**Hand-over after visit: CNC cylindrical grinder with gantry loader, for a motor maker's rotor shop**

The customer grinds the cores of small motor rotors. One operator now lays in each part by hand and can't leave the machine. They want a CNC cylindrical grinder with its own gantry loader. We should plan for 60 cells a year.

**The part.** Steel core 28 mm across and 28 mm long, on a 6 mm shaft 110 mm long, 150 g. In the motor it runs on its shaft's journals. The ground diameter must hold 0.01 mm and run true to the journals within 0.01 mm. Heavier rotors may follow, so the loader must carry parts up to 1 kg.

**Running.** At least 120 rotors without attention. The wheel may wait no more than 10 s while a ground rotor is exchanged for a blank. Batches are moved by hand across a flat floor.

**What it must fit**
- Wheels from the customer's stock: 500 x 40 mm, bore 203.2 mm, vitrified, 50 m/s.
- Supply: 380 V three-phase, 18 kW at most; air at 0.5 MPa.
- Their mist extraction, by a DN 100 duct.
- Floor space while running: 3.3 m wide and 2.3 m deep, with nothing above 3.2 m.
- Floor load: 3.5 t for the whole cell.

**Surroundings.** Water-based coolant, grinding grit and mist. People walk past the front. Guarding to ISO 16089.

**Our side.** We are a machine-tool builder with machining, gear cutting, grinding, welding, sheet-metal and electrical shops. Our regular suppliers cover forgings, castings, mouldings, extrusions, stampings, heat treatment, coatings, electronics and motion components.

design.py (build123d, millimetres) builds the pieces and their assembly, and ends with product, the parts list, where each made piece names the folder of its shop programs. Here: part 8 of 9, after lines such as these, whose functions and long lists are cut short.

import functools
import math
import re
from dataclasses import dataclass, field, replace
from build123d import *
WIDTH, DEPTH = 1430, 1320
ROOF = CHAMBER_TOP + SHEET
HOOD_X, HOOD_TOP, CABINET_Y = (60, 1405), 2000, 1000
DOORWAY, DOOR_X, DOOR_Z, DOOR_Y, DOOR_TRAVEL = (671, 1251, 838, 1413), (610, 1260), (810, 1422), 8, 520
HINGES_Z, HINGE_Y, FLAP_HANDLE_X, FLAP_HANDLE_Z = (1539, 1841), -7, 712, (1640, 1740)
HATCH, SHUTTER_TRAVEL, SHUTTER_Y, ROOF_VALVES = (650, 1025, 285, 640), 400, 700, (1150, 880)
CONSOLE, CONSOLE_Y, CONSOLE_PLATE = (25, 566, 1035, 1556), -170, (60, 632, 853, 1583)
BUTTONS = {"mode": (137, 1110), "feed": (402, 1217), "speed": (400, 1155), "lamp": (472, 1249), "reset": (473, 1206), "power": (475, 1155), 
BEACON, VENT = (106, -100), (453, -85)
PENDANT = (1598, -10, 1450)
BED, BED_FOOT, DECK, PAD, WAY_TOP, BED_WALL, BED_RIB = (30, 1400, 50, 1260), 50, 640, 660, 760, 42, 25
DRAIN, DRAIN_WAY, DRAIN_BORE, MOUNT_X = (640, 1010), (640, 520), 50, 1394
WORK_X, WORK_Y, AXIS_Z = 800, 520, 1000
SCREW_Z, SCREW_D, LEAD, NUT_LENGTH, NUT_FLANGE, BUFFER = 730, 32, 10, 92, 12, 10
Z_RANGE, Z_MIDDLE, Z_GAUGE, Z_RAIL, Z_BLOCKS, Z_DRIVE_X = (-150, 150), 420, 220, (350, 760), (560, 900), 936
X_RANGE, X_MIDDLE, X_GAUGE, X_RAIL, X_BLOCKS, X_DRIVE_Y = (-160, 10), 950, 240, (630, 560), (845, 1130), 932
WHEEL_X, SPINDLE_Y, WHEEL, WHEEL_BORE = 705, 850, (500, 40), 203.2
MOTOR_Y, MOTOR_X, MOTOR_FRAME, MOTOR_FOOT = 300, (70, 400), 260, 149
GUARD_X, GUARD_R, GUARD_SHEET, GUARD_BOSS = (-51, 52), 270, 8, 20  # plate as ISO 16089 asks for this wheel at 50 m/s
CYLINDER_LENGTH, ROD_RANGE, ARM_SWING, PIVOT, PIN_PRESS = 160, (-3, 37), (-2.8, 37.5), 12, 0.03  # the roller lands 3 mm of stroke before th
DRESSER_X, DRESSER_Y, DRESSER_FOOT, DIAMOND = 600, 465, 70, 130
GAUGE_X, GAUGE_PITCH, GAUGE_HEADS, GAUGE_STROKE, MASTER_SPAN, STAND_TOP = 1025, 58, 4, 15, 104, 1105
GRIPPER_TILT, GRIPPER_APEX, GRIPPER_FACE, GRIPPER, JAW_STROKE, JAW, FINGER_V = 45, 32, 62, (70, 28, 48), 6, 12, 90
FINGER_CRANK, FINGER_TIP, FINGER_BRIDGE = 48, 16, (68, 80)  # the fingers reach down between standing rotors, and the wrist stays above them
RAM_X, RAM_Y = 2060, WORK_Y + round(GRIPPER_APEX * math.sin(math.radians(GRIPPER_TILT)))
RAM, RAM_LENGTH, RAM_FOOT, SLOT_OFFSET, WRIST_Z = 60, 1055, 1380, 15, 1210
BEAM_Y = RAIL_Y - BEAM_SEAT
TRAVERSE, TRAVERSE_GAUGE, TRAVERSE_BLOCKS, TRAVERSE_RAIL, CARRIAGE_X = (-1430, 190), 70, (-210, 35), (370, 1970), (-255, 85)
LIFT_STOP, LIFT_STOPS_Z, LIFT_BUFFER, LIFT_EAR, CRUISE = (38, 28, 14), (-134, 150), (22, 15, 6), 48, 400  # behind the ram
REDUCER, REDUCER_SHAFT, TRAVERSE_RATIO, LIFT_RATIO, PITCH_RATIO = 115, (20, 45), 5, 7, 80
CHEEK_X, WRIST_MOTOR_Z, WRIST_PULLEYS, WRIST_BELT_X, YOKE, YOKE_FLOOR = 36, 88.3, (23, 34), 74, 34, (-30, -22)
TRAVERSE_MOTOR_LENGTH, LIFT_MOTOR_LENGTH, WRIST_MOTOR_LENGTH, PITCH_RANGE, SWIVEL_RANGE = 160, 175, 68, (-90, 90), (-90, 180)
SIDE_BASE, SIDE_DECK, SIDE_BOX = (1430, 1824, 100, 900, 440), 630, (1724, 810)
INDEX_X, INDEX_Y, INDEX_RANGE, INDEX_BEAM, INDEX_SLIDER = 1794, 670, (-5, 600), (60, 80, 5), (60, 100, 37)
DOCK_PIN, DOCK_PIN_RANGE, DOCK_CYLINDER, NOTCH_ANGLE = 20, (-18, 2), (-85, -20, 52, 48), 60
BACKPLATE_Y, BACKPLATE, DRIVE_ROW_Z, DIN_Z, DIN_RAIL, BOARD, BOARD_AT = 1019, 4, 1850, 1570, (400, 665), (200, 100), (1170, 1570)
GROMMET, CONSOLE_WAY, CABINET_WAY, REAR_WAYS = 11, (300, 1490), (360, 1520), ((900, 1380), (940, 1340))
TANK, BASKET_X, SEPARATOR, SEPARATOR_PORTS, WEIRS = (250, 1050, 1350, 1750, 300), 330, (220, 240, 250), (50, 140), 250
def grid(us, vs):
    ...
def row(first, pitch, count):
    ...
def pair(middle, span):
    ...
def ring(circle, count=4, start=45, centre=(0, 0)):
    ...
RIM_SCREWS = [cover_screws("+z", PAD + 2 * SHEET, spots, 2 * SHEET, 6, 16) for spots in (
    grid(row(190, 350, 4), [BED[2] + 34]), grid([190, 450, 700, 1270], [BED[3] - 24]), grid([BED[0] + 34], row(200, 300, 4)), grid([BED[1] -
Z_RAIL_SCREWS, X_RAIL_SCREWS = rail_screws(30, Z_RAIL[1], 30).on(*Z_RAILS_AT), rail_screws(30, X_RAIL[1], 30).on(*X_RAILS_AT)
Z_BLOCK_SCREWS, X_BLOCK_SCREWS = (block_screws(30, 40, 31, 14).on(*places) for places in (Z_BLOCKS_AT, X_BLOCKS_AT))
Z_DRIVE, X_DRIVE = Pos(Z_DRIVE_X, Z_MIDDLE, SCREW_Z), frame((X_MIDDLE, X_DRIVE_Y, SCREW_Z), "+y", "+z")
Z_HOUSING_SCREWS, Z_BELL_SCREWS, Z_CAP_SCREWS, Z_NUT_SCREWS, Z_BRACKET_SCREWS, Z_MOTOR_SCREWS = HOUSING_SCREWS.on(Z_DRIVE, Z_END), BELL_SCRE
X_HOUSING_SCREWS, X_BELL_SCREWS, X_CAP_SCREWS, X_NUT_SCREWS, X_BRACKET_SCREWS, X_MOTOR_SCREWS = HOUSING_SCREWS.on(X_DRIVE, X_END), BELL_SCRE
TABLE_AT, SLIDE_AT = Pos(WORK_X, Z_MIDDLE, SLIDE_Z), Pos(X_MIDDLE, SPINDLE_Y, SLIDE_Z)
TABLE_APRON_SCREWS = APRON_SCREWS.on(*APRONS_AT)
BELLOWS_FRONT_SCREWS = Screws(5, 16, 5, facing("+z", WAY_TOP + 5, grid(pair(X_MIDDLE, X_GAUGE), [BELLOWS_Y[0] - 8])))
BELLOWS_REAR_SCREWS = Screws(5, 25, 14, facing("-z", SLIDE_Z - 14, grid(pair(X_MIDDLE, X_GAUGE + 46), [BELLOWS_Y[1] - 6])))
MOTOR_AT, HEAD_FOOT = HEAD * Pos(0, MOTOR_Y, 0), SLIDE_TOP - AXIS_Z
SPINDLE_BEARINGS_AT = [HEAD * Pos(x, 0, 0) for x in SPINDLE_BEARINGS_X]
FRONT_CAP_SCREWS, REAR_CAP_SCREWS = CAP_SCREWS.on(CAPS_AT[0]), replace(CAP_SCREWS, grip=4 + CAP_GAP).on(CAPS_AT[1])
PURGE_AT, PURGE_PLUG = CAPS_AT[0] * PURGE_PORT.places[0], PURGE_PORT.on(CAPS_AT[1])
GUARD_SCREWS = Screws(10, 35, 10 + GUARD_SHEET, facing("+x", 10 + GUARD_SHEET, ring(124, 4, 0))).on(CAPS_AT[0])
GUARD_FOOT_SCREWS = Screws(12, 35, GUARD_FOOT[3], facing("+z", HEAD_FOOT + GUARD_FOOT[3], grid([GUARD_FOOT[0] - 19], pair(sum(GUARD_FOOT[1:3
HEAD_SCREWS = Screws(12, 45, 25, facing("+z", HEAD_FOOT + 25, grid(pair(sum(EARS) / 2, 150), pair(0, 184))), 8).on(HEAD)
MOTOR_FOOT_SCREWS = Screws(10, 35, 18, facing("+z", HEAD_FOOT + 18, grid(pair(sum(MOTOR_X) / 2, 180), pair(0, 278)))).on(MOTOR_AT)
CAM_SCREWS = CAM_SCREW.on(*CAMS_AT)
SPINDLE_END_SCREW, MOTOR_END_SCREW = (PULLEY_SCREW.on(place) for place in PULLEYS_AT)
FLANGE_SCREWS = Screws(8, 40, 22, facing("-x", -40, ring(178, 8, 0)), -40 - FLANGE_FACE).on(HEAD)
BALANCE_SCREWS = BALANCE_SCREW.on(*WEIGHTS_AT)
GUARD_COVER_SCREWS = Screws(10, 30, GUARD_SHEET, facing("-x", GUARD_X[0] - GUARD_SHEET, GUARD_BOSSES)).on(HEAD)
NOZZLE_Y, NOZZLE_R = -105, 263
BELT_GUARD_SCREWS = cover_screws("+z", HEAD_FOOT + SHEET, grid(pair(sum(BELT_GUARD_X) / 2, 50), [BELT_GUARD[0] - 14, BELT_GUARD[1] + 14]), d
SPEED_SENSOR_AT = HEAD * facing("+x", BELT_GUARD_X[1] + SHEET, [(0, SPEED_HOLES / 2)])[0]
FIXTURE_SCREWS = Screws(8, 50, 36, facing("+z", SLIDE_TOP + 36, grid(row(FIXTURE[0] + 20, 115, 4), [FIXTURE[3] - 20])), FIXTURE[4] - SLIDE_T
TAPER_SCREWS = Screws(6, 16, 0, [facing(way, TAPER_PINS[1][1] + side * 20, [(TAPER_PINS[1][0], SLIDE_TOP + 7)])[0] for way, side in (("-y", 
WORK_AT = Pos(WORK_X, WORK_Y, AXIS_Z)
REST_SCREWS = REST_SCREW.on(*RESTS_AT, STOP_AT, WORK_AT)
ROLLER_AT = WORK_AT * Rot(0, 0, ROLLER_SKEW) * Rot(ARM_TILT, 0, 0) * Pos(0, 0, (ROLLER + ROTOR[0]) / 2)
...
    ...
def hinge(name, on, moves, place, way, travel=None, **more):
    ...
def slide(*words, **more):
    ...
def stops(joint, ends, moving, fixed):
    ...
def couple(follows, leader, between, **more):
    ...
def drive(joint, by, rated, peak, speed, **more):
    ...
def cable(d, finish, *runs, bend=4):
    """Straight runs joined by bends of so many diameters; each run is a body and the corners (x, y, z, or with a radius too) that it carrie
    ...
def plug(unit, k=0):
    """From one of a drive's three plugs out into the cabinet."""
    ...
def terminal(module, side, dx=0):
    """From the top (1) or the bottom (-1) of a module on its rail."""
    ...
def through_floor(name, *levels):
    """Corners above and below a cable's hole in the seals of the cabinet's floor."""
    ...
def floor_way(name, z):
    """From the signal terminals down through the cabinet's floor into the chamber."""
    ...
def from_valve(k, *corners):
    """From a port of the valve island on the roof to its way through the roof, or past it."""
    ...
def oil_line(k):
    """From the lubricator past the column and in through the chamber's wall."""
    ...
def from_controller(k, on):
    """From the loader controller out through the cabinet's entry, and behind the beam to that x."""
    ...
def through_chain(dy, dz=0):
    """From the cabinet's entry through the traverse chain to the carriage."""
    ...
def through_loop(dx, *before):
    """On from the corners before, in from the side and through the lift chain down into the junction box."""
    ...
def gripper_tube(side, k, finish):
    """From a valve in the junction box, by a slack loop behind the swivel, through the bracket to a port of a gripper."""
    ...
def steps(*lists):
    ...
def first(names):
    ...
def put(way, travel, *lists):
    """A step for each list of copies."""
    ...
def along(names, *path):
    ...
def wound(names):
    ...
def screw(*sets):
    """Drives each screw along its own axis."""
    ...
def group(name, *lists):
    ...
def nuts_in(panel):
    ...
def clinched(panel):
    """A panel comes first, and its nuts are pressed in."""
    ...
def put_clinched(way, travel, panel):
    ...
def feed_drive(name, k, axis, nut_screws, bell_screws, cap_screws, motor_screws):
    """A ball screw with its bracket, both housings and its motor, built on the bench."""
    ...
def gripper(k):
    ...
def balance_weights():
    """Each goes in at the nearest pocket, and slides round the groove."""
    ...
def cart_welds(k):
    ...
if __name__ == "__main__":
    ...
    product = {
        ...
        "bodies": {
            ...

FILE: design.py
            "table": named("Z block-1..4, Z ball nut, Nut bracket-1, Table, Housing dowel-5..6, Left apron, Right apron, Fixture base, T-nut-1..6, V rest-1..4, V pad-1..4, Work stop, Rotor-10, Master shaft, Arm foot",
                           "Arm cheek-1..2, Pivot bush-1..4, Dresser riser, Dresser motor, Gauge stand, Gauge probe, Gauge bar, Gauge head-1..4", Z_BLOCK_SCREWS, Z_NUT_SCREWS, Z_BRACKET_SCREWS,
                           TABLE_APRON_SCREWS, FIXTURE_SCREWS, TAPER_SCREWS, REST_SCREWS, ARM_FOOT_SCREWS, LEFT_CHEEK_SCREWS, RIGHT_CHEEK_SCREWS, DRESSER_SCREWS, STAND_SCREWS, GAUGE_BAR_SCREWS, GAUGE_HEAD_SCREWS),
            "Z screw": named("Z ball screw, Z motor rotor, Thrust bearing inner-1..4, Screw lock nut-1..2, Coupling-1"),
            "wheelhead": named("X block-1..4, X ball nut, Nut bracket-2, Wheel slide, Housing dowel-7, Housing diamond pin-5, Spindle housing, Spindle bearing-1..4, Outer spacer, Spindle cap-1..2, Spindle motor, Tension cam-1..2",
                               "Spindle belt, Guard back, Guard band, Guard foot, Guard boss-1..5, Guard cover, Coolant nozzle, Belt guard, Belt guard side, Belt guard back, Ring nut-12, Speed sensor, Sensor nut", X_BLOCK_SCREWS,
                               X_NUT_SCREWS, X_BRACKET_SCREWS, BELLOWS_REAR_SCREWS, FRONT_CAP_SCREWS, REAR_CAP_SCREWS, GUARD_SCREWS, HEAD_SCREWS, MOTOR_FOOT_SCREWS, CAM_SCREWS, GUARD_COVER_SCREWS,
                               BELT_GUARD_SCREWS, GUARD_FOOT_SCREWS, PURGE_PLUG),
            "X screw": named("X ball screw, X motor rotor, Thrust bearing inner-5..8, Screw lock nut-3..4, Coupling-2"),
            "wheel": named("Spindle, Spindle bearing inner-1..4, Bearing spacer, Spindle lock nut, Wheel hub, Nose nut, Grinding wheel, Wheel flange, Pulley key-1, Pulley-1, End washer-1",
                           "V-ring, Blotter-1..2, Balance weight-1..3", SPINDLE_END_SCREW, FLANGE_SCREWS, BALANCE_SCREWS),
            "wheel rotor": named("Spindle motor rotor, Pulley key-2, Pulley-2, End washer-2", MOTOR_END_SCREW),
            "dock": named("Index slider, Cart dock, Dock cylinder", DOCK_SCREWS, DOCK_CYLINDER_SCREWS),
            "dock pin": named("Dock pin"),
            "left cart": named("Rotor-1..9, Cart leg-1..4, Cross tube-1..4, Side tube-1..4, Castor pad-1..4, Leg cap-1..4, Cart handle-1, Castor plate-1..4, Castor fork-1..4, Castor wheel-1..4",
                               "Castor tyre-1..4, Pallet stud-1..4, Pallet-1, Guide pin-1..2", CASTOR_SCREWS[0], PALLET_SCREWS[0]),
            "drive arm": named("Drive arm, Pivot pin-1, Clevis pin, Gearmotor", GEARMOTOR_SCREWS),
            "barrel": named("Pivot pin-2, Arm cylinder"),
            "rod": named("Arm cylinder rod"),
            "roller": named("Gearmotor shaft, Drive roller, Roller washer", ROLLER_SCREW),
            "dresser": named("Dresser shaft, Diamond roller, Dresser nut"),
            "gauge": named("Probe plunger"),
            "door": named("Door block-1..2, Sliding door, Door stile, Door pane, Pane boss-1..12, Pane frame, Handle post-1..2, Handle bar, Lock tongue", PANE_FRAME_SCREWS, DOOR_BLOCK_SCREWS, DOOR_HANDLE_SCREWS, TONGUE_SCREWS),
            "shutter": named("Shutter slider, Shutter", SHUTTER_SCREWS),
            "upper door": named("Upper door, Upper pane, Loop handle, Hinge leaf-1..2", *nuts_in("Upper door"), FLAP_LEAF_SCREWS, PANE_SCREWS, FLAP_HANDLE_SCREWS),
            "tank": named("Earth lug-5, Tank trough, Tank end-1..2, Tank weir-1..2, Tank lid, Magnetic separator, Filter basket, Coolant pump, Nut M5-3..6", *nuts_in("Tank trough"), *nuts_in("Tank lid"),
                          TANK_LID_SCREWS, PUMP_SCREWS, SEPARATOR_SCREWS, EARTH_SCREWS[4]),
            "carriage": named("Nut M4-3..4, Earth lug-4, Carriage plate, Traverse block-1..4, Lift block-1..2, Motor shelf, Traverse reducer, Traverse motor, Lift reducer, Lift motor, Chain driver",
                              "Chain mast, Home switch, Lift chain, Lift stop-1..2, Lift buffer-1..2", LIFT_STOP_SCREWS, TRAVERSE_BLOCK_SCREWS, LIFT_BLOCK_SCREWS, TRAVERSE_REDUCER_SCREWS, LIFT_REDUCER_SCREWS, TRAVERSE_MOTOR_SCREWS, LIFT_MOTOR_SCREWS,
                              SHELF_SCREWS, DRIVER_SCREWS, CHAIN_MOVING_SCREWS, MAST_SCREWS, SWITCH_SCREWS, LOOP_FIXED_SCREWS, EARTH_SCREWS[3]),
            "traverse pinion": named("Traverse reducer output, Traverse pinion"),
            "traverse rotor": named("Traverse reducer input, Traverse motor rotor"),
            "lift pinion": named("Lift reducer output, Lift pinion"),
            "lift rotor": named("Lift reducer input, Lift motor rotor"),
            "ram": named("Ram, Lift rail, Lift rack, Rail slot bar, Rack slot bar, Slot nut-1..2, Ram cap, Junction box, Tube bush-1..2, Junction lid, Wrist plate, Left cheek, Right cheek",
                         "Wrist motor, Wrist brake, Wave gear case, Wrist belt, Belt cover, Wrist bearing", BRAKE_SCREWS, LIFT_RAIL_SCREWS, LIFT_RACK_SCREWS, RAM_CAP_SCREWS, RAM_FOOT_SCREWS, BOX_SCREWS, BOX_LID_SCREWS,
                         LOOP_MOVING_SCREWS, WRIST_LEFT_SCREWS, WRIST_RIGHT_SCREWS, WRIST_MOTOR_SCREWS, WAVE_SCREWS, WRIST_COVER_SCREWS[0], WRIST_COVER_SCREWS[1]),
            "wrist rotor": named("Wrist motor rotor, Brake disc, Motor pulley"),
            "yoke": named("Flexspline, Yoke, Small pin-1, Stub axle, Wrist bearing inner, Swivel actuator", YOKE_SCREWS, SWIVEL_SCREWS),
            "wave generator": named("Wave generator, Gear pulley"),
            "swivel": named("Swivel output, Swivel disc, Gripper bracket, Hub pin, Small pin-2..3, Small diamond pin-1..2, Small diamond pin-7, Gripper-1..2", BRACKET_HUB_SCREWS, GRIPPER_SCREWS[0], GRIPPER_SCREWS[1]),
            **{jaw: named(f"Jaw-{k + 1}, {FINGERS[k]}, Small pin-{k + 4}, Small diamond pin-{k + 3}", FINGER_SCREWS[k]) for k, jaw in enumerate(JAWS)},
            "right cart": named("Cart leg-5..8, Cross tube-5..8, Side tube-5..7, Latch tube, Castor pad-5..8, Leg cap-5..8, Cart handle-2, Castor plate-5..8, Castor fork-5..8, Castor wheel-5..8",
                                "Castor tyre-5..8, Pallet stud-5..8, Pallet-2, Guide pin-3..4, Roller track, Latch bar", CASTOR_SCREWS[1], PALLET_SCREWS[1], TRACK_SCREWS, LATCH_BAR_SCREWS),
        },
        # Screws on moving parts have thread-locker, and those through the deck, the rim and the roof have sealant; neither is listed
        "joins": [
            *joined("press", "Bed", "Bed plug-1..9, Housing dowel-1..4, Housing diamond pin-1..4"),
            *joined("glue", "Bed", "Drain spigot"),
            *paired("press", "Hoist plug-1..4", "Plinth left, Plinth left, Plinth right, Plinth right"),
            *paired("press", "Housing dowel-5..7, Housing diamond pin-5", "Table, Table, Wheel slide, Wheel slide"),
            *joined("press", "Spindle", "V-ring"),
            *paired("glue", "V pad-1..4", "V rest-1..4"),
            *paired("glue", "Corner seal-1..4", "Chamber front, Chamber rear, Chamber front, Chamber rear"),
            *paired("glue", "Buffer-1..4", "Bearing housing-1..4"),
            *paired("clamp", "Coupling-1..2, Coupling-1..2", "Z ball screw, X ball screw, Z motor rotor, X motor rotor"),
            *joined("weld", "Guard back", "Guard band, Guard foot, Guard boss-1..5"),
            *joined("weld", "Guard band", "Guard boss-1..5"),
            *joined("weld", "Belt guard", "Belt guard side, Belt guard back"),
            *paired("press", "Pivot bush-1..4", "Arm cheek-1, Arm cheek-1, Arm cheek-2, Arm cheek-2"),
            *joined("press", "Drive arm", "Pivot pin-1, Clevis pin"),
            *joined("glue", "Arm cylinder", "Pivot pin-2"),  # retaining compound
            *paired("rests", "Rotor-10, Rotor-10, Master shaft, Master shaft, Pendant, Filter basket", "V pad-1..4, Pendant hook, Tank lid"),
            *joined("rests", "Pallet", "Rotor-1..9"),
            *joined("weld", "Chamber front", "Door track"),
            *joined("weld", "Sliding door", "Pane boss-1..12"),
            *[[nut, *named(panel), "press"] for panel in CLINCHED for nut in nuts_in(panel)],
            *joined("press", "Hood front", "Clinch stud-1..2"),
            *joined("weld", "Cage side", "Cage front, Cage rear"),
            *joined("weld", "Console lid", "Console trim"),
            *joined("weld", "Cabinet shell", "Cabinet left end, Cabinet right end, Backplate pillar-1..6"),
            *joined("snap", "DIN rail", DIN_MODULES),
            *joined("snap", "Branch rail", BRANCH_MODULES),
            *joined("press", "Backplate", "Board standoff-1..6"),
            *joined("weld", "Post", "Post foot, Post cap"),
            *joined("weld", "Base deck", "Base back, Base front, Base rear, Base wall, Base sill"),
            *joined("weld", "Base front", "Base back, Base wall, Base lip, Base sill"),
            *joined("weld", "Base rear", "Base back, Base wall"),
            *joined("weld", "Base back", "Base spacer-1..8"),
            *joined("weld", "Index beam", "Base deck, Base sill"),
            *joined("weld", "Column", "Column foot, Column head"),
            *joined("weld", "Upper column", "Upper column foot, Upper column cap"),
            *paired("press", "Traverse pinion, Lift pinion, Stub axle", "Traverse reducer output, Lift reducer output, Yoke"),
            *paired("press", "Tube bush-1..2", "Ram, Wrist plate"),
            *paired("clamp", "Traverse reducer input, Lift reducer input, Motor pulley, Brake disc, Gear pulley", "Traverse motor rotor, Lift motor rotor, Wrist motor rotor, Wrist motor rotor, Wave generator"),
            *joined("glue", "Grinding wheel", "Blotter-1..2"),
            *joined("press", "Yoke", "Small pin-1"),
            *joined("press", "Gripper bracket", "Hub pin, Small pin-2..3, Small diamond pin-1..2, Small diamond pin-7"),
            *[join for k, finger in enumerate(FINGERS) for join in joined("press", finger, f"Small pin-{k + 4}, Small diamond pin-{k + 3}")],
            *paired("press", "Guide pin-1..4", "Pallet-1, Pallet-1, Pallet-2, Pallet-2"),
            *cart_welds(0), *cart_welds(1),
            *joined("weld", "Tank trough", "Tank end-1..2, Tank weir-1..2"),
        ],
        "joints": [
            slide("Z", "frame", "table", TABLE_AT, "+x", Z_RANGE),
            hinge("Z screw", "frame", "Z screw", Z_DRIVE, "+x"),
            # Beyond -75, X serves worn wheels: the control stops a new one short of the fixture. The slide runs on its guides and only folds the bellows
            slide("X", "frame", "wheelhead", SLIDE_AT, "+y", X_RANGE, flexes="Bellows-1"),
            hinge("X screw", "frame", "X screw", X_DRIVE, "+y"),
            # The speed monitor trips at 1900 r/min, which is 49.7 m/s on a new wheel; the higher speeds are for small wheels, and need its key switch
            hinge("wheel", "wheelhead", "wheel", SPINDLE_BEARINGS_AT[1], "+x"),
            hinge("wheel rotor", "wheelhead", "wheel rotor", MOTOR_AT * Pos(sum(MOTOR_X) / 2, 0, 0), "+x"),
            hinge("drive arm", "table", "drive arm", ARM_PIVOT, ARM_WAY, ARM_SWING),
            hinge("barrel", "table", "barrel", CYLINDER_AT, ARM_WAY),
            slide("rod", "barrel", "rod", CYLINDER_AT * Pos(0, 60, 0), ROD_WAY, ROD_RANGE),
            hinge("roller", "drive arm", "roller", ROLLER_AT, ARM_WAY),
            hinge("dresser", "table", "dresser", DRESSER_AT, "+x"),
            slide("gauge", "table", "gauge", WORK_AT * Pos(0, 0, PROBE_TIP - 20), "+z", (0, GAUGE_STROKE)),
            slide("shutter", "frame", "shutter", SHUTTER_AT, "+x", (0, SHUTTER_TRAVEL)),
            # A hand slides the door, and the guard lock holds its tongue while the machine runs
            slide("door", "frame", "door", DOOR_BLOCKS_AT[0], "-x", (0, DOOR_TRAVEL), holds_by="hand"),
            hinge("upper door", "frame", "upper door", HINGES_AT[0] * Pos(0, HINGE_Y, 0), "+z", (0, FLAP_SWING), holds_by=named("Door catch, Upper door")),
            slide("traverse", "frame", "carriage", CARRIAGE, "+x", TRAVERSE, after={"lift": CRUISE, "pitch": -GRIPPER_TILT}, flexes="Traverse chain-1"),
            hinge("traverse pinion", "carriage", "traverse pinion", TRAVERSE_GEAR, "+z"),
            hinge("traverse rotor", "carriage", "traverse rotor", TRAVERSE_MOTOR, "+z"),
            slide("lift", "carriage", "ram", LIFT_BLOCKS_AT[0], "+z", LIFT, flexes="Lift chain-1"),
            hinge("lift pinion", "carriage", "lift pinion", LIFT_GEAR, "+y"),
            hinge("lift rotor", "carriage", "lift rotor", LIFT_MOTOR, "+y"),
            hinge("pitch", "ram", "yoke", WRIST, "+x", PITCH_RANGE),
            hinge("wave generator", "ram", "wave generator", WRIST * Pos(WAVE_X + 12, 0, 0), "+x"),
            hinge("wrist rotor", "ram", "wrist rotor", WRIST_MOTOR, "+x"),
            hinge("swivel", "yoke", "swivel", WRIST, "+z", SWIVEL_RANGE),
            *[slide(jaw, "swivel", jaw, place, place.x_axis.direction, (0, JAW_STROKE)) for jaw, place in zip(JAWS, JAWS_AT)],
            slide("index", "frame", "dock", INDEX_AT, "+y", INDEX_RANGE),

            slide("dock pin", "dock", "dock pin", DOCK_PIN_AT, "+x", DOCK_PIN_RANGE),
            slide("left cart", "dock", "left cart", CARTS_AT[0], "-y", (0, 1000), comes_out=True, after={"dock pin": DOCK_PIN_RANGE[0]}, holds_by=named("Dock pin, Pallet-1")),
            slide("right cart", "frame", "right cart", CARTS_AT[1], "-y", (0, 1000), loose=True),
            # The tank is dragged out along the floor
            slide("tank", "frame", "tank", TANK_AT, "+y", (0, 400), loose=True),
        ],
        "stops": [
            *stops("Z", Z_RANGE, "Z ball nut", "Buffer-2, Buffer-1"),
            *stops("X", X_RANGE, "X ball nut", "Buffer-4, Buffer-3"),
            *stops("rod", ROD_RANGE, "Arm cylinder rod", "Arm cylinder, Arm cylinder"),
            *stops("gauge", (0, GAUGE_STROKE), "Probe plunger", "Gauge probe, Gauge probe"),
            *stops("shutter", (0, SHUTTER_TRAVEL), "Shutter slider", "Shutter cylinder, Shutter cylinder"),
            *stops("door", (0, DOOR_TRAVEL), "Door block-2, Door block-1", "Door stop-2, Door stop-1"),
            *stops("upper door", (0, FLAP_SWING), "Upper door", "Door catch, Hinge"),
            *stops("traverse", TRAVERSE, "Carriage plate", "End stop-1..2"),
            *stops("lift", LIFT, "Ram cap, Wrist plate", "Lift buffer-2, Lift buffer-1"),
            *stops("index", INDEX_RANGE, "Index slider", "Index actuator, Index actuator"),
            *stops("dock pin", DOCK_PIN_RANGE, "Dock pin", "Dock cylinder, Dock cylinder"),
            *[stop for k, jaw in enumerate(JAWS) for stop in stops(jaw, (0, JAW_STROKE), f"Jaw-{k + 1}", f"Gripper-{k // 2 + 1}, Gripper-{k // 2 + 1}")],
        ],
        "loops": [{"between": ["rod", "drive arm"], "at": spot(LEVER_AT), "axis": direction(ARM_WAY)}],
        "couples": [
            couple("Z screw", "Z", "Z ball screw, Z ball nut", ratio=-360 / LEAD, unit=True),
            couple("X screw", "X", "X ball screw, X ball nut", ratio=-360 / LEAD, unit=True),
            couple("wheel rotor", "wheel", "Pulley-2, Pulley-1", belt="Spindle belt-1"),  # the cams stretch it by 1.8 per cent
            couple("traverse pinion", "traverse", "Traverse pinion, Traverse rack", ratio=-math.degrees(1 / PINION_R), unit=True),
            couple("traverse rotor", "traverse pinion", "Traverse reducer input, Traverse reducer output", ratio=TRAVERSE_RATIO, unit=True),
            couple("lift pinion", "lift", "Lift pinion, Lift rack", ratio=-math.degrees(1 / PINION_R), unit=True),
            couple("lift rotor", "lift pinion", "Lift reducer input, Lift reducer output", ratio=LIFT_RATIO, unit=True),
            couple("wave generator", "pitch", "Wave generator, Flexspline", ratio=-PITCH_RATIO, unit=True),
            couple("wrist rotor", "wave generator", "Motor pulley, Gear pulley", belt="Wrist belt-1"),
        ],
        "drives": [
            drive("Z", "Z motor, Z motor rotor", 3000, 7800, 400),  # 5.4 N m on a lead of 10
            drive("X", "X motor, X motor rotor", 4700, 13000, 400),  # 8.3 N m on a lead of 10
            drive("wheel", "Spindle motor, Spindle motor rotor", 70, 95, 24000),  # the motor has full torque to 2000 r/min, but the inverter's cap holds it to 8 kW from 1090 r/min on
            drive("drive arm", "Arm cylinder, Arm cylinder rod", 17, 20, 70),  # 32 bore at 0.5 MPa on a lever of 60
            drive("roller", "Gearmotor, Gearmotor shaft", 16, 20, 200),
            drive("dresser", "Dresser motor, Dresser shaft", 2.3, 3.5, 54000),
            drive("gauge", "Gauge probe, Probe plunger", 85, 100, 50),  # the piston ends on its own stop, and only a sprung tip touches the rotor
            drive("shutter", "Shutter cylinder, Shutter slider", 150, 185, 500),
            drive("traverse", "Traverse motor, Traverse motor rotor", 450, 1350, 1500),  # 2.4 N m, 5:1, pinion 48
            drive("lift", "Lift motor, Lift motor rotor", 630, 1890, 1000, brake=True),  # 2.4 N m, 7:1, pinion 48
            drive("pitch", "Wrist motor, Wrist motor rotor", 7.8, 23, 240, brake=True),  # 0.32 N m, 1.5:1 and 80:1, limited to what the size 14 gear bears
            drive("swivel", "Swivel actuator, Swivel output", 2.4, 4.8, 360, brake=True),  # what the size 8 gear bears at 100:1
            drive("index", "Index actuator, Index slider", 215, 430, 250),  # 0.19 N m on a lead of 5
            drive("dock pin", "Dock cylinder, Dock pin", 400, 480, 100),  # 32 bore at 0.5 MPa
            *[drive(jaw, f"Gripper-{k // 2 + 1}, Jaw-{k + 1}", 65, 78, 50) for k, jaw in enumerate(JAWS)],
        ],
        "tools": [{"on": f"Gripper-{k + 1}", "at": spot(place * Pos(0, FINGER_HANDS[2 * k] * FINGER_CRANK, GRIP_REACH - GRIPPER_FACE)), "payload_kg": 1} for k, place in enumerate(GRIPPERS_AT)],
        # Supply: 380 V, three phases, neutral and earth, by 10 mm2 through the 63 A isolator and the 50 A breaker. 21.6 kW is connected, and 14.6 kW plus losses drawn at most, as the spindle inverter caps its drive at 8 kW.
        # Backplate, cabinet, bed, carriage and tank have an earth wire each, and every motor cable an earth core.
        # 380 V behind the 50 A contactor: 40 A breaker and 10 mm2 to the spindle inverter (spindle motor, braking resistor); 13 A breaker and 2.5 mm2 to the dresser inverter and the Z and X drives.
        # 230 V, 16 A breaker: traverse, lift and wrist drives (cables with encoder and brake cores, through the chains), gear motor driver. 4 A breaker: coolant pump and magnetic separator.
        # 24 V, 20 A, from the power supply behind the 6 A breaker: CNC (bus to both inverters and the Z and X drives), loader controller, pendant, fans, part sensor, pressure switch,
        # gauge probe and heads, home switch, swivel and index actuators (drivers inside), the wrist's brakes (outputs of their drivers), gripper valves, and the interface board
        # (4 A fuse), whose relays switch lift brake, valve islands, door lock, lamp, beacon and lubricator.
        # Safety: both stop buttons, the door lock, the door catch and the speed monitor are wired in two channels to the safety relay. Its instant contacts make all drives brake
        # (the wheel in 2.2 s, into the resistor); its delayed ones then drop the contactor, take the torque off and let the three brakes fall in. The speed monitor has its own
        # sensor on the wheel's pulley, and the door lock's release runs through its standstill contact. A spare input is for the fence and light curtain that the open cart bay needs, and that are supplied with the cell
        # Air at 0.5 MPa: inlet, shut-off switch, regulator, then the roof's valves (shutter, work drive, probe, gauge heads, spindle purge) and the beam's (dock pin, and the grippers' valves).
        # Oil goes from the lubricator to both ball nuts. Coolant goes from the pump to the nozzle, and from the bed's sump through magnetic separator, filter bag and two weirs back to the pump.
        # The reed switches' leads run along their cylinders' tubes, and the guide blocks are greased by hand; leads and nipples aren't drawn
        "cables": [
            cable(20, CABLE, ("frame", (20, *INLET), (170, *INLET), (170, INLET[0], 1700), (94, INLET[0], 1700)), bend=3),
            cable(10, CABLE, ("frame", (94, INLET[0], 1690), (380, INLET[0], 1660), (440, 1130, 1660), *terminal("breaker", 1)[::-1])),
            cable(9, CABLE, ("frame", *terminal("breaker", -1), *terminal("contactor", -1)[::-1]), bend=3),
            cable(5, CABLE, ("frame", *terminal("breaker", -1, 16), (456, 1100, 1462), (1046, 1075, 1462), *terminal("branch breakers", -1, 18)[::-1])),
            cable(5, CABLE, ("frame", *terminal("branch breakers", 1, 18), (1046, 1170, 1650), (660, 1170, 1650), *terminal("supply", 1, 20)[::-1])),
            *[cable(5, CABLE, ("frame", *terminal("motor terminals", -1, 58 - 8 * k), *terminal("branch breakers", -1, 18 * k - 18)[::-1]), bend=3) for k in range(2)],
            cable(5, EARTH, ("frame", *terminal("motor terminals", -1, -20)[:1], (910, BACKPLATE_Y + 25, 1482), (915, BACKPLATE_Y + 3.2, 1482), (940, BACKPLATE_Y + 3.2, 1482)), bend=3),
            cable(5, EARTH, ("frame", *terminal("motor terminals", -1, 30), (970, 1090, 1450), (1360, 1090, 1450), (HOOD_X[1] - 5.2, 1090, 1490), (HOOD_X[1] - 5.2, 1130, 1490))),
            cable(5, EARTH, ("frame", *terminal("motor terminals", -1, -50), *through_floor("bed earth", 1470, 1400), (190, 1280, 1400), (190, 1280, 700), (300, 1213, 700), (400, 1213, PAD + 3.2), (480, 1213, PAD + 3.2))),
            *[cable(5, SIGNAL, ("frame", *plug(this, 1), *plug(that, 1)[::-1])) for this, that in (("spindle inverter", "dresser inverter"), ("dresser inverter", "Z drive"), ("Z drive", "X drive"))],
            *[cable(8, CABLE, ("frame", *terminal("contactor", 1, -10 * k - 8), (492 - 10 * k, y, 1660), (380, y, 1660), (380, y, 1607), (MODULES[module][0], y, 1607), *terminal(module, 1)[::-1]), bend=3)
              for k, (module, y) in enumerate((("spindle breaker", 1160), ("feed breaker", 1145)))],
            cable(8, CABLE, ("frame", *terminal("spindle breaker", -1), (190, 1200, 1463), (205, 1291, 1560), *plug("spindle inverter", 2)[::-1]), bend=3),
            cable(6, CABLE, ("frame", *terminal("feed breaker", -1), (260, 1085, 1450), (872, 1085, 1450), *terminal("motor terminals", -1, -58)[::-1]), bend=3),
            cable(7, CABLE, ("frame", *[(1345, BACKPLATE_Y + 15, z) for z in (1780, 1815)], (1345, 1250, 1815), (1200, 1250, 1725), (300, 1250, 1725), (300, 1219, 1725))),
            cable(4, SIGNAL, ("frame", *terminal("speed monitor", 1), *terminal("safety relay", 1, 6)[::-1]), bend=3),
            cable(4, SIGNAL, ("frame", *terminal("safety relay", 1), *terminal("contactor", 1, 15)[::-1]), bend=3),
            cable(4, SIGNAL, ("frame", *terminal("supply", -1), *terminal("safety relay", -1, 6)[::-1])),
            cable(4, SIGNAL, ("frame", *terminal("supply", 1), *terminal("valve terminals", 1, -50)[::-1])),
            *[cable(3, SIGNAL, ("frame", *[(BOARD_AT[0] - x, BACKPLATE_Y + 17, z) for z in (BOARD_AT[1] - 49, 1500 - 4 * k)], *terminal("valve terminals", -1, 70 - 6 * k)[::-1])) for k, x in enumerate(BOARD_TERMINALS_X[::-1])],
            cable(5, SIGNAL, ("frame", (BOARD_AT[0] - 30, BACKPLATE_Y + 17, BOARD_AT[1] + 49), (BOARD_AT[0] - 30, BACKPLATE_Y + 17, 1650), (BOARD_AT[0] - 30, 1180, 1650), *plug("loader controller")[::-1])),
            *[cable(6, CABLE, ("frame", *plug(unit, 2), (UNITS[unit][0] + 20, 1265, 1645), (x, 1200, 1635), *terminal(module, 1, x - MODULES[module][0])[::-1]))
              for unit, (module, x) in zip(list(UNITS)[1:], [*grid(["motor terminals"], row(888, 13, 3)), *grid(["branch breakers"], row(1004, 4, 4)), ("valve terminals", 835)])],
            *[cable(5, SIGNAL, ("frame", *[(place.position.X + 55, y, 1660) for y in (DEPTH - 38, 1200)], (770 + 30 * k, 1200, 1660), *terminal("valve terminals", 1, 30 * k)[::-1])) for k, place in enumerate(INLETS_AT)],
            # Console, beacon and pendant
            cable(12, SIGNAL, ("frame", *terminal("safety relay", -1)[:1], (545, 1044, 1470), (520, 1130, 1470), (CABINET_WAY[0], 1130, CABINET_WAY[1]), (CABINET_WAY[0], 560, CABINET_WAY[1]), (CONSOLE_WAY[0], 200, CONSOLE_WAY[1]), (CONSOLE_WAY[0], CONSOLE_Y + 70, CONSOLE_WAY[1]))),
            cable(6, SIGNAL, ("frame", *plug("spindle inverter", 1), (346, 1270, 1528), (346, 560, 1528), (288, 200, 1498), (288, CONSOLE_Y + 70, 1498))),
            cable(6, SIGNAL, ("frame", *terminal("valve terminals", -1, -70), (620, 1110, 1450), (CABINET_WAY[0], 1110, 1450), (CABINET_WAY[0], 1110, 1504), (CABINET_WAY[0], 560, 1504), (304, 200, 1474), (304, CONSOLE_Y + 70, 1474))),
            cable(5, SIGNAL, ("frame", (*BEACON, CONSOLE_TOP + 101), (*BEACON, 1525), (BEACON[0] + 60, -60, 1480), (240, -60, 1480), (240, CONSOLE_Y + 70, 1480))),
            *[cable(4, SIGNAL, ("frame", (x, CONSOLE_Y + 31, z), (x, 6 * k - 85, z), (380 + 12 * k, 6 * k - 85, 1340), (380 + 12 * k, CONSOLE_Y + 70, 1340)), bend=3) for k, (x, z) in enumerate(BUTTONS.values())],
            cable(5, SIGNAL, ("frame", (240, CONSOLE_Y + 5, 1230), (240, -60, 1230), (240, -60, 1340), (240, CONSOLE_Y + 70, 1340))),
            cable(9, "#d0202a rubber", ("frame", (PENDANT[0] - 70, -32, PENDANT[2] - 335), (PENDANT[0] - 75, -32, 1095), (1492, -32, 1020), (1508, -20, 670), (1531, 0, 420), (1580, 40, 125), (1598, 130, 150), (1584, 160, 480), (1610, 724, 520), (1610, 724, 1000),
                                        (1635, 724, 1300), (1635, 724, 1520), (1660, 724, 1640), (1660, 724, 1780), (1660, 890, 1780), (1660, 890, 1912), (1400, 890, 1912), (ENTRY[0], 890, ENTRY[1]), (ENTRY[0], 1200, ENTRY[1]), (1240, 1200, 1830), (1240, BACKPLATE_Y + 90, 1830)), bend=5),
            # Grinder
            cable(18, CABLE, ("frame", *plug("spindle inverter"), (300, 1280, 1545), (920, 1240, 1545), *through_floor("spindle", 1545, 1340), (1020, 1060, 1290)), ("wheelhead", (845, 1090, 1290), (845, 1150, 1260), (845, 1150, AXIS_Z + 180)), bend=3),
            cable(12, CABLE, ("frame", *plug("X drive"), (800, 1250, 1590), *through_floor("X", 1560, 1362), (1300, 1270, 1362), (1300, 1270, SCREW_Z), (1025, 1270, SCREW_Z), (1025, 1202, SCREW_Z))),
            cable(12, CABLE, ("frame", *plug("Z drive"), (700, 1250, 1570), *through_floor("Z", 1545, 1375), (1320, 1100, 1375), (1320, 1100, 720), (1320, 347, 720), (1186, 347, SCREW_Z))),
            cable(10, CABLE, ("frame", *plug("dresser inverter"), (500, 1250, 1580), *through_floor("dresser", 1560, 1385), (450, 800, 1385), (450, 400, 1385), (440, 260, 1230)), ("table", (400, 440, 1170), (400, DRESSER_Y, 1130), (400, DRESSER_Y, AXIS_Z + 50))),
            cable(7, CABLE, ("frame", *plug("work drive"), (720, 1200, 1600), *through_floor("work drive", 1560, 1398), (1100, 700, 1410), (1150, 260, 1410), (1180, 200, 1200)), ("table", (1000, 330, 960)), ("drive arm", (960, 440, 1030), *[spot(GEARMOTOR_AT * Pos(x, 0, 0)) for x in (116, 76)])),
            *[cable(6, TUBE_BLUE, ("frame", *from_valve(5 + k, (1260, 590 + 10 * k, 1380), (1260, 560, 1270 - 60 * k))), ("table", (x + 64, 540, 1262 - 60 * k), (x, 540, 1190 - 20 * k), (x, 540, 1144)), bend=12) for k, x in enumerate(pair(GAUGE_X, GAUGE_PITCH))],
            *[cable(6, TUBE_BLUE, ("frame", *from_valve(3 + k, (1350 + 10 * k, 640, 1360), (1350 + 10 * k, 450, 1150))), ("table", (1180, 450 - 10 * k, 936), (x, 450 - 10 * k, 936), (x, WORK_Y - 14, 936))) for k, x in enumerate(pair(WORK_X, 12)[::-1])],
            cable(4, SIGNAL, ("frame", *floor_way("probe", 1400), (1110, 930, 1400), (1370, 660, 1400), (1370, 450, 1170)), ("table", (1180, 450, 950), (WORK_X, 450, 950), (WORK_X, WORK_Y - 14, 950))),
            cable(6, SIGNAL, ("frame", *floor_way("gauge", 1400), (1110, 760, 1400), (1300, 640, 1400), (1330, 600, 1200)), ("table", (1190, 561, 1100), (1170, 561, 1118), (GAUGE_X + 107, 561, 1118))),
            *[cable(6, TUBE_BLUE, ("frame", *from_valve(1 + k, (TUBE_WAYS[1 + k][0], 170, 1380), (1000 + 12 * k, 150, 1150))), ("table", (900, 187 + y, 1010)), ("barrel", *[spot(CYLINDER_AT * Pos(0, y, z)) for z in (70, 26)])) for k, y in enumerate((22, 82))],
            *[cable(6, TUBE_BLUE, ("frame", *from_valve(k, (x, SHUTTER_Y + 60, ROOF + 20), (x, SHUTTER_Y + 20, ROOF + 20)))) for k, x in ((0, SHUTTER_AT.position.X - 62), (7, SHUTTER_AT.position.X + SHUTTER_TRAVEL + 62))],
            cable(5, SIGNAL, ("frame", *floor_way("valves", 1410), (*VALVE_LEAD_WAY, 1410), (*VALVE_LEAD_WAY, ROOF + 20), (ROOF_VALVES[0], ROOF_VALVES[1] + 35, ROOF + 20)), bend=3),
            cable(4, TUBE_BLUE, ("frame", (PURGE_WAY[0], ROOF_VALVES[1] + 35, ROOF + 20), (*PURGE_WAY, ROOF + 20), (*PURGE_WAY, 1340)), ("wheelhead", (900, 780, 1300), *[spot(PURGE_AT * Pos(0, 0, z)) for z in (120, 0)])),
            cable(5, SIGNAL, ("frame", *terminal("speed monitor", -1), *through_floor("wheel speed", 1480, 1395), (1280, 960, 1395)), ("wheelhead", (1280, SPINDLE_Y, 1200), *[spot(SPEED_SENSOR_AT * Pos(0, 0, z)) for z in (83, 42)])),
            cable(8, HOSE, ("frame", (1635, SIDE_BASE[3] - 14, 530), (1635, 730, 530), (1635, 730, AIR_SWITCH[1] - 5), (1635, BEAM_Y + 32, AIR_SWITCH[1] - 5))),
            cable(8, HOSE, ("frame", (AIR_SWITCH[0], BEAM_Y + 32, AIR_SWITCH[1] + 5), (AIR_SWITCH[0] + 10, 730, AIR_SWITCH[1] + 5), (AIR_WAY[0], 730, AIR_WAY[1]), (AIR_WAY[0], BEAM_Y - SERVICE_PLATE, AIR_WAY[1]))),
            cable(8, HOSE, ("frame", (1719, 620, 942), (1768, 620, 942, 20), (1768, ROOF_VALVES[1], 942), (1660, ROOF_VALVES[1], 1000), (1660, ROOF_VALVES[1], ROOF + 22), (ROOF_VALVES[0] + 50, ROOF_VALVES[1], ROOF + 22))),
            cable(6, HOSE, ("frame", *oil_line(0)), ("table", (1240, 581, 797), (1020, 581, 797), (1020, 492, 797), (770, 492, 797), (770, 492, SCREW_Z), (770, Z_MIDDLE + 40, SCREW_Z)), bend=3),
            cable(6, HOSE, ("frame", *oil_line(1), (1360, 1050, 795)), ("wheelhead", (1240, 1240, 795), (1022, 1240, 795), (1022, 906, 795), (1022, 906, SCREW_Z), (X_MIDDLE + 40, 906, SCREW_Z)), bend=3),
            cable(5, SIGNAL, ("frame", *floor_way("lamp", 1400), (600, 1298, 1400), (600, 1298, 1365))),
            cable(5, SIGNAL, ("frame", *floor_way("door lock", 1405), (1288, 900, 1415), (1288, 70, 1415), (1288, 14, 1380), (1288, 14, 1300))),
            cable(4, SIGNAL, ("frame", (670, 18, 1790), (670, 60, 1790), (660, 60, 1500), (372, 500, 1500), (372, 900, 1505), (372, 1100, 1505), (539, 1100, 1500), *terminal("safety relay", -1, -6)[:1])),
            cable(16, HOSE, ("tank", (900, 1475, TANK[4] + 32), (900, 1390, TANK[4] + 32)), ("frame", (900, 1380, 1380), (900, 1230, 1380), (640, 1050, 1350)), ("wheelhead", (WHEEL_X, 800, 1385), (WHEEL_X, 745, 1375), (WHEEL_X, 745, 1304)), bend=3),
            cable(12, TUBE_BLUE, ("wheelhead", *[(WHEEL_X, SPINDLE_Y + y, AXIS_Z + z) for y, z in [(NOZZLE_Y, GUARD_R - 6), (NOZZLE_Y - 6, 243), *[ring(2 * NOZZLE_R, 1, turn)[0] for turn in row(125, 12, 4)]]]), bend=3),
            cable(46, HOSE, ("frame", (DRAIN[0], DRAIN[1] + 100, DRAIN_WAY[1]), (DRAIN[0], DEPTH + 10, DRAIN_WAY[1])), ("tank", (DRAIN[0], 1405, DRAIN_WAY[1]))),
            cable(46, HOSE, ("tank", *[spot(SEPARATOR_AT * Pos(x, 0, SEPARATOR_PORTS[1])) for x in (-SEPARATOR[0] / 2 - 25, BASKET_X - SEPARATOR_AT.position.X)], spot(RETURN_AT * Pos(0, 0, -40))), bend=3),
            cable(7, CABLE, ("tank", (900, 1615, 432), (900, 1705, 432), (605, 1705, 432))),
            cable(9, CABLE, ("frame", *terminal("branch breakers", 1), (1028, 1165, 1640), *through_floor("pump", 1500, 1360), (940, 1280, 1340), (940, 1380, 1340), (960, 1400, 700)), ("tank", (900, 1550, 700), (900, 1550, TANK[4] + 232))),
            cable(5, EARTH, ("frame", *terminal("motor terminals", -1, 8), *through_floor("tank earth", 1480, 1368), (946, 1280, 1346), (946, 1388, 1346), (990, 1400, 700)), ("tank", (990, 1390, TANK[4] + 5.2), (990, 1420, TANK[4] + 5.2))),
            # Loader
            cable(4, EARTH, ("frame", *terminal("motor terminals", 1, 58), (988, 1262, 1660), *through_chain(7, 8)), ("carriage", (1850, 952, 2242), (1895, 992, 2230), (2125, 992, 2230), (2125, 622.2, 2230), (RAM_X + 40, 622.2, 2230))),
            cable(10, CABLE, ("frame", *plug("traverse drive", 1), *through_chain(-15, -8)), ("carriage", (1915, 930, 2258), (1915, 830, 2262), (1745, 800, 2262), (1745, 702, 2262), (1804, 702, 2262))),
            cable(6, SIGNAL, ("frame", *plug("traverse drive"), *through_chain(-7, 8)), ("carriage", (1945, 938, 2242), (1945, 702, 2298), (1912, 702, 2298))),
            cable(11, CABLE, ("frame", *plug("lift drive", 1), *through_chain(0, -8)), ("carriage", (1935, 945, 2258), (1935, 945, 2150), (1915, 831, 2060), (1958, 831, 2060))),
            cable(8, CABLE, ("frame", *plug("wrist drive", 1), *through_chain(15, -8)), *through_loop(12, (2040, 960, 2258))),
            cable(8, SIGNAL, ("frame", *plug("loader controller", 1), *through_chain(14, 8)), *through_loop(0, (2055, 959, 2242))),
            cable(4, SIGNAL, ("frame", *plug("loader controller", 1), *through_chain(0, 8)), ("carriage", (1850, 945, 2242), (1900, 985, 2222), (2160, 985, 2222), (2160, 580, 2195), (RAM_X + 70, 580, 2195))),
            cable(6, TUBE_BLUE, ("frame", (2255, 720, BEAM_TOP + 15), (2200, 800, BEAM_TOP + 15), (2200, 800, 1945), (1480, 830, 1945), (1480, 931, 1893), *through_chain(-14, 8)[2:]), *through_loop(-12, (1925, 931, 2242))),
            cable(5, SIGNAL, ("frame", *from_controller(0, 2300), (2300, 870, BEAM_TOP + 15), (2300, BEAM_Y + 95, BEAM_TOP + 15))),
            cable(5, SIGNAL, ("frame", *from_controller(1, 1700), (1700, 860, 855), (1835, 860, 855), (1835, SENSOR_AT.position.Y + 25, 855))),
            cable(5, SIGNAL, ("frame", *from_controller(2, 1690), (1690, 850, 880), (1768, 850, 880), (1768, 580, 880), (1727, 580, 880))),
            cable(6, SIGNAL, ("frame", *from_controller(3, 1745), (1745, 900, 1800), (1745, 900, 731), (1745, 1400, 731), (INDEX_X - 21, 1400, 731))),
            cable(4, SIGNAL, ("frame", *from_controller(4, 1654), (1654, 830, 1780), (1654, BEAM_Y, 1780))),
            cable(4, TUBE_BLUE, ("frame", (1715, 848, 1780), (1666, 848, 1780), (1666, BEAM_Y, 1780))),
            *[cable(6, TUBE_BLUE, ("frame", (x + 510, BEAM_Y + 95, BEAM_TOP + 15), (x + 510, 885, BEAM_TOP + 15), (x + 510, 885, x + 60), (x, 885, x + 60), (x, 1160, 1250)), ("dock", (x, 860, 790), (x, INDEX_Y + DOCK_CYLINDER[2] / 2, 790))) for x in (1802, 1822)],
            cable(8, HOSE, ("frame", (1555, 630, 820), (1555, 630, 660), (1602, 630, 660), (1602, 630, 820)), bend=3),
            cable(8, HOSE, ("frame", (1719, 620, 932), (1768, 620, 932, 20), (1768, 848, 932), (1715, 848, 1000), (1715, 848, 1930), (2380, 830, 1930), (2380, 800, BEAM_TOP + 19), (2400, 720, BEAM_TOP + 19), (2355, 720, BEAM_TOP + 19))),
            cable(9, CABLE, ("ram", (RAM_X - 48, RAM_Y - 60, 1914), (RAM_X + 12, RAM_Y - 60, 1914, 27), (RAM_X + 12, RAM_Y - 50, 1880), (RAM_X + 12, RAM_Y - 50, 1520), (RAM_X + 62, RAM_Y - 48, 1440), (RAM_X + 66, RAM_Y - 48, 1385), (RAM_X + 12, RAM_Y - 62, 1350), (RAM_X + 10, RAM_Y - 66, WRIST_Z + WRIST_MOTOR_Z), (RAM_X + 10, RAM_Y - 30, WRIST_Z + WRIST_MOTOR_Z))),
            cable(5, CABLE, ("ram", (RAM_X - 48, RAM_Y - 50, 1914), (RAM_X + 12, RAM_Y - 44, 1900), (RAM_X + 12, RAM_Y - 43, 1860), (RAM_X, RAM_Y - 38, 1800), (RAM_X, RAM_Y - 38, 1400), (RAM_X - 12, RAM_Y - 60, WRIST_Z + 60)),
                  ("yoke", (RAM_X - 12, RAM_Y - 36, WRIST_Z + 10), (RAM_X - 12, RAM_Y - 20, WRIST_Z + 10)), bend=3),
            cable(3, CABLE, ("ram", *[spot(WRIST * Pos(*corner)) for corner in ((5, BRAKE_LEAD_WAY[0], 113), (5, *BRAKE_LEAD_WAY), (58, *BRAKE_LEAD_WAY), (58, -12, 107))]), bend=3),
            *[gripper_tube(side, k, colour) for side, colour in ((-1, TUBE_CLEAR), (1, TUBE_BLUE)) for k in range(2)],
        ],
        "order": steps(
            first("Bed"), put("-z", 90, "Levelling foot-1..6"), put("-z", 620, "Drain spigot"), put("+z", 200, "Bed plug-1..9, Housing dowel-1..4, Housing diamond pin-1..4, Earth lug-3"), screw(EARTH_SCREWS[2]),
            put("-y", 120, "Plinth front"), put("+y", 140, "Plinth rear", "Drain grommet"), put("-x", 120, "Plinth left", "Hoist plug-1..2"), put("+x", 120, "Plinth right", "Hoist plug-3..4"),
            put("+z", 60, "Z rail-1..2, X rail-1..2"), screw(Z_RAIL_SCREWS, X_RAIL_SCREWS), put("+x", 950, "Z block-1..4"), put("+y", 550, "X block-1..4"),
            feed_drive("Z", 0, "x", Z_NUT_SCREWS, Z_BELL_SCREWS, Z_CAP_SCREWS, Z_MOTOR_SCREWS), put("+z", 200, "@Z drive"), screw(Z_HOUSING_SCREWS),
            feed_drive("X", 1, "y", X_NUT_SCREWS, X_BELL_SCREWS, X_CAP_SCREWS, X_MOTOR_SCREWS), put("+z", 200, "@X drive"), screw(X_HOUSING_SCREWS),
            put("+z", 100, "Table", "Housing dowel-5..6"), screw(Z_BLOCK_SCREWS, Z_BRACKET_SCREWS), put("+z", 150, "Left apron, Right apron"), screw(TABLE_APRON_SCREWS),
            group("wheel slide", first("Wheel slide"), put("+z", 20, "Housing dowel-7, Housing diamond pin-5"), put("-z", 60, "Bellows"), screw(BELLOWS_REAR_SCREWS)), put("+z", 200, "@wheel slide"), screw(X_BLOCK_SCREWS, X_BRACKET_SCREWS, BELLOWS_FRONT_SCREWS),
            put("+z", 120, "Dresser riser"), put("+z", 150, "Dresser motor, Dresser shaft"), screw(DRESSER_SCREWS), put("+x", 60, "Diamond roller", "Dresser nut"),
            group("fixture", first("Fixture base"), put("+y", 60, "Gauge stand"), screw(STAND_SCREWS), put("+x", 400, "T-nut-1..6")),
            put("+z", 250, "@fixture"), screw(TAPER_SCREWS, FIXTURE_SCREWS), put("+z", 200, "V rest-1..4, Work stop", "V pad-1..4", "Gauge probe, Probe plunger"), screw(REST_SCREWS), put("+z", 100, "Rotor-10, Master shaft"),
            put("+z", 250, "Arm foot"), screw(ARM_FOOT_SCREWS),
            group("left arm cheek", first("Arm cheek-1"), put(ARM_WAY, 30, "Pivot bush-1..2")), put("+z", 250, "@left arm cheek"), screw(LEFT_CHEEK_SCREWS),
            group("barrel", first("Arm cylinder, Arm cylinder rod"), put(ARM_WAY, 60, "Pivot pin-2")),
            group("arm", first("Drive arm"), put(ARM_WAY, 60, "Pivot pin-1", "Gearmotor, Gearmotor shaft"), screw(GEARMOTOR_SCREWS), put(-ARM_WAY, 40, "Drive roller", "Roller washer"), screw(ROLLER_SCREW), put(-ROD_WAY, 60, "@barrel"), put(ARM_WAY, 40, "Clevis pin")),
            along("@arm", direction(26 * ARM_WAY), (0, 0, 250)),
            group("right arm cheek", first("Arm cheek-2"), put(-ARM_WAY, 30, "Pivot bush-3..4")), along("@right arm cheek", direction(26 * ARM_WAY), (0, 0, 300)), screw(RIGHT_CHEEK_SCREWS),
            group("gauge", first("Gauge bar"), put("-y", 40, "Gauge head-1..4"), screw(GAUGE_HEAD_SCREWS)), put("+z", 200, "@gauge"), screw(GAUGE_BAR_SCREWS),
            group("spindle", first("Spindle"), put("+x", 420, "Spindle bearing-1, Spindle bearing inner-1", "Spindle bearing-2, Spindle bearing inner-2", "Bearing spacer", "Outer spacer")),
            group("wheel guard", first("Guard back"), put("-x", 120, "Guard band", "Guard boss-1..5"), put("+x", 20, "Guard foot"), put("+z", 60, "Coolant nozzle"), put("-z", 20, "Ring nut-12")),
            group("wheelhead", first("Spindle housing"), put("-x", 450, "@spindle"), put("+x", 150, "Spindle bearing-3, Spindle bearing inner-3", "Spindle bearing-4, Spindle bearing inner-4", "Spindle lock nut", "Spindle cap-2"),
                  put("-x", 160, "Spindle cap-1", "V-ring"), screw(FRONT_CAP_SCREWS, REAR_CAP_SCREWS, PURGE_PLUG), put("-x", 160, "@wheel guard"), screw(GUARD_SCREWS),
                  put("-x", 120, "Wheel hub", "Nose nut", "Blotter-2", "Grinding wheel", "Blotter-1", "Wheel flange"), screw(FLANGE_SCREWS), balance_weights(), screw(BALANCE_SCREWS), put("-x", 40, "Guard cover"), screw(GUARD_COVER_SCREWS),
                  put("+z", 80, "Pulley key-1"), put("+x", 80, "Pulley-1", "End washer-1"), screw(SPINDLE_END_SCREW)),
            put("+z", 500, "@wheelhead"), screw(HEAD_SCREWS, GUARD_FOOT_SCREWS),
            group("spindle motor", first("Spindle motor, Spindle motor rotor"), put("+z", 170, "Pulley key-2"), put("+x", 80, "Pulley-2", "End washer-2"), screw(MOTOR_END_SCREW)),
            put("+z", 500, "@spindle motor"), put("+x", 100, "Spindle belt"), put("+z", 400, "Tension cam-1..2"), screw(CAM_SCREWS, MOTOR_FOOT_SCREWS),
            group("belt guard", first("Belt guard"), put("+x", 20, "Belt guard side"), put("+x", 30, "Speed sensor"), put("-x", 25, "Sensor nut"), put("-x", 20, "Belt guard back")), put("+z", 500, "@belt guard"), screw(BELT_GUARD_SCREWS),

            group("post", first("Post"), put("-z", 30, "Post foot"), put("+z", 30, "Post cap")), put("+z", 700, "@post"), screw(POST_SCREWS),
            group("sliding door", first("Sliding door"), put("+y", 70, "Pane boss-1..12"), put("-y", 20, "Door stile", "Handle post-1..2, Handle bar"), put("+x", 20, "Lock tongue"), screw(DOOR_HANDLE_SCREWS, TONGUE_SCREWS),
                  put("+y", 70, "Door pane", "Pane frame"), screw(PANE_FRAME_SCREWS)),
            group("chamber front", clinched("Chamber front"), put("+y", 80, "Door track", "Door rail"), screw(DOOR_RAIL_SCREWS), along("Door block-2", (-1080, 0, 0), (0, 80, 0)), along("Door block-1", (-610, 0, 0), (0, 80, 0)),
                  put("+y", 80, "Door stop-1..2"), screw(*DOOR_STOP_SCREWS), put("+y", 200, "@sliding door"), screw(DOOR_BLOCK_SCREWS), put("-y", 20, "Door trim"), screw(TRIM_SCREWS), along("Door lock", (30, 0, 0), (0, 120, 0)), screw(LOCK_SCREWS)),
            put_clinched("-x", 120, "Chamber left"), put_clinched("+x", 120, "Chamber right"), put("+x", 20, "Tube grommet-9..10"), put("-y", 130, "@chamber front"),
            group("chamber rear", clinched("Chamber rear"), put("-y", 110, "Work lamp, Hose grommet-1..2"), screw(LAMP_SCREWS)), put("+y", 130, "@chamber rear"),
            screw(*RIM_SCREWS, *CORNER_SCREWS), put("+z", 60, "Corner seal-1..4"), put("-x", 50, "Side duct"), put("+y", 20, "Service hatch-1..2, Mist spigot"), screw(DUCT_SCREWS, SERVICE_HATCH_SCREWS, MIST_SCREWS),
            group("roof", clinched("Chamber roof"), put("+z", 30, "Valve island-2, Tube grommet-1..8"), screw(ROOF_VALVE_SCREWS), put("-z", 20, "Nut M5-1..2, Door guide"), screw(DOOR_GUIDE_SCREWS)),
            put("+z", 500, "@roof"), screw(ROOF_SCREWS), put("+z", 500, "Shutter cylinder, Shutter slider"), screw(SHUTTER_CYLINDER_SCREWS), put("+z", 500, "Shutter"), screw(SHUTTER_SCREWS),
            group("side base", first("Base deck"), put("-z", 200, "Base back", "Base wall"), put("-y", 20, "Base front", "Base lip"), put("+y", 20, "Base rear"), put("+z", 200, "Base sill", "Index beam"), put("-x", 40, "Base spacer-1..8")),
            put("+x", 100, "@side base"), screw(MOUNT_SCREWS), put("+y", 30, "Air inlet"), put("-y", 120, "Sill cover"), screw(SILL_COVER_SCREWS),
            group("column", first("Column"), put("-z", 30, "Column foot"), put("+z", 30, "Column head")), put("+z", 1300, "@column"), put("+z", 300, COLUMN_SCREWS),
            put("+z", 800, "Index actuator, Index slider"), screw(INDEX_SCREWS), put("+z", 800, "Cart dock"), screw(DOCK_SCREWS), put("+z", 800, "Dock cylinder, Dock pin"), screw(DOCK_CYLINDER_SCREWS),
            put("-y", 700, "Column cover, Service plate"), screw(COLUMN_COVER_SCREWS, SERVICE_SCREWS), put("-y", 700, "Lubricator, Lubricator tank, Lubricator timer", "Air regulator, Air switch"), screw(LUBRICATOR_SCREWS, REGULATOR_SCREWS),
            put("+z", 1100, "Nest bar", "Nest plate"), screw(NEST_SCREWS), put("+z", 1100, "Part sensor"), screw(SENSOR_SCREWS),
            group("upper column", first("Upper column"), put("-z", 30, "Upper column foot"), put("+z", 30, "Upper column cap")), put("+z", 500, "@upper column"), screw(UPPER_COLUMN_SCREWS), put("+y", 600, "Column grommet"),
            put("-y", 700, "Pressure switch"), screw(PRESSURE_SWITCH_SCREWS),
            group("beam", first("Beam"), put("-y", 30, "Traverse rail-1..2", "Stop block-1"), put("+x", 15, "End stop-1"), put("+z", 30, "Traverse rack"), put_clinched("+y", 30, "Chain tray"), screw(TRAVERSE_RAIL_SCREWS, TRAVERSE_RACK_SCREWS, TRAY_SCREWS, STOP_BLOCK_SCREWS[0])),
            put("+z", 100, "@beam"), screw(BEAM_POST_SCREWS, BEAM_COLUMN_SCREWS),
            group("ram", first("Ram"), put("+z", 1100, "Rail slot bar", "Rack slot bar", "Slot nut-1..2"), put("+y", 30, "Lift rail", "Lift rack"), screw(LIFT_RAIL_SCREWS, LIFT_RACK_SCREWS), put("+z", 650, "Lift block-1..2"),
                  put("+z", 20, "Ram cap"), put("-z", 20, "Wrist plate"), screw(RAM_CAP_SCREWS, RAM_FOOT_SCREWS), put("-y", 20, "Junction box"), screw(BOX_SCREWS), put("-y", 70, "Tube bush-1"), put("-z", 20, "Tube bush-2"), put("-y", 20, "Junction lid"), screw(BOX_LID_SCREWS)),
            group("carriage", first("Carriage plate"), put("+y", 30, "Traverse block-1..4, Earth lug-4"), screw(TRAVERSE_BLOCK_SCREWS, EARTH_SCREWS[3]), put("+y", 80, "Lift reducer, Lift reducer output, Lift reducer input"), screw(LIFT_REDUCER_SCREWS),
                  put("-y", 50, "Lift pinion", "Lift stop-1..2"), screw(LIFT_STOP_SCREWS), put("-z", 12, "Lift buffer-1"), put("+z", 12, "Lift buffer-2"),
                  put("-y", 60, "@ram", "Home switch"), screw(LIFT_BLOCK_SCREWS, SWITCH_SCREWS), put("+y", 60, "Lift motor, Lift motor rotor"), screw(LIFT_MOTOR_SCREWS), put("+y", 400, "Chain mast"), screw(MAST_SCREWS)),
            put("+x", 750, "@carriage"), put("-y", 700, "Stop block-2"), screw(STOP_BLOCK_SCREWS[1]), put("-x", 15, "End stop-2"),
            group("traverse drive", first("Motor shelf"), put("+z", 80, "Traverse reducer, Traverse reducer output, Traverse reducer input"), screw(TRAVERSE_REDUCER_SCREWS), put("-z", 50, "Traverse pinion"),
                  put("+z", 60, "Traverse motor, Traverse motor rotor"), screw(TRAVERSE_MOTOR_SCREWS), put("+y", 100, "Chain driver"), screw(DRIVER_SCREWS)),
            put("+z", 500, "@traverse drive"), screw(SHELF_SCREWS), put("+z", 500, "Valve island, Cage stay", "Traverse chain", "Lift chain"),
            screw(VALVE_SCREWS, STAY_SCREWS, CHAIN_FIXED_SCREWS, CHAIN_MOVING_SCREWS, LOOP_FIXED_SCREWS, LOOP_MOVING_SCREWS), put("-y", 8, "Nut M4-3..4"),
            group("left cheek", first("Left cheek"), put("+x", 20, "Wrist bearing, Wrist bearing inner")),
            group("wrist", first("Right cheek"), put("+x", 40, "Wave gear case, Flexspline, Wave generator"), screw(WAVE_SCREWS), put("-x", 20, "Small pin-1", "Yoke"), screw(YOKE_SCREWS), put("-x", 30, "Stub axle"),
                  put("+z", 220, "Swivel actuator, Swivel output"), screw(SWIVEL_SCREWS), put("-x", 100, "Wrist motor, Wrist motor rotor"), screw(WRIST_MOTOR_SCREWS), put("+x", 45, "Wrist brake, Brake disc"), screw(BRAKE_SCREWS),
                  put("+x", 30, "Motor pulley, Gear pulley"), wound("Wrist belt"),  # the belt goes on together with its pulleys
                  put("-x", 30, "@left cheek"), group("bracket", first("Gripper bracket"), put("+z", 30, "Hub pin, Small diamond pin-7", "Swivel disc")), put("-z", 30, "@bracket"), screw(BRACKET_HUB_SCREWS), *[gripper(k) for k in range(2)]),
            put("-z", 100, "@wrist"), screw(WRIST_LEFT_SCREWS, WRIST_RIGHT_SCREWS), put("+x", 450, "Belt cover"), screw(*WRIST_COVER_SCREWS),
            group("backplate", first("Backplate"), put("-y", 20, "Board standoff-1..6"), put("+y", 30, "Interface board", "DIN rail, Branch rail, Wire duct, Earth lug-1"),
                  screw(BOARD_SCREWS, DIN_SCREWS, BRANCH_SCREWS, WIRE_DUCT_SCREWS, EARTH_SCREWS[0]), put("+y", 220, DIN_MODULES, BRANCH_MODULES, DRIVE_UNITS), screw(UNIT_SCREWS, RESISTOR_SCREWS)),
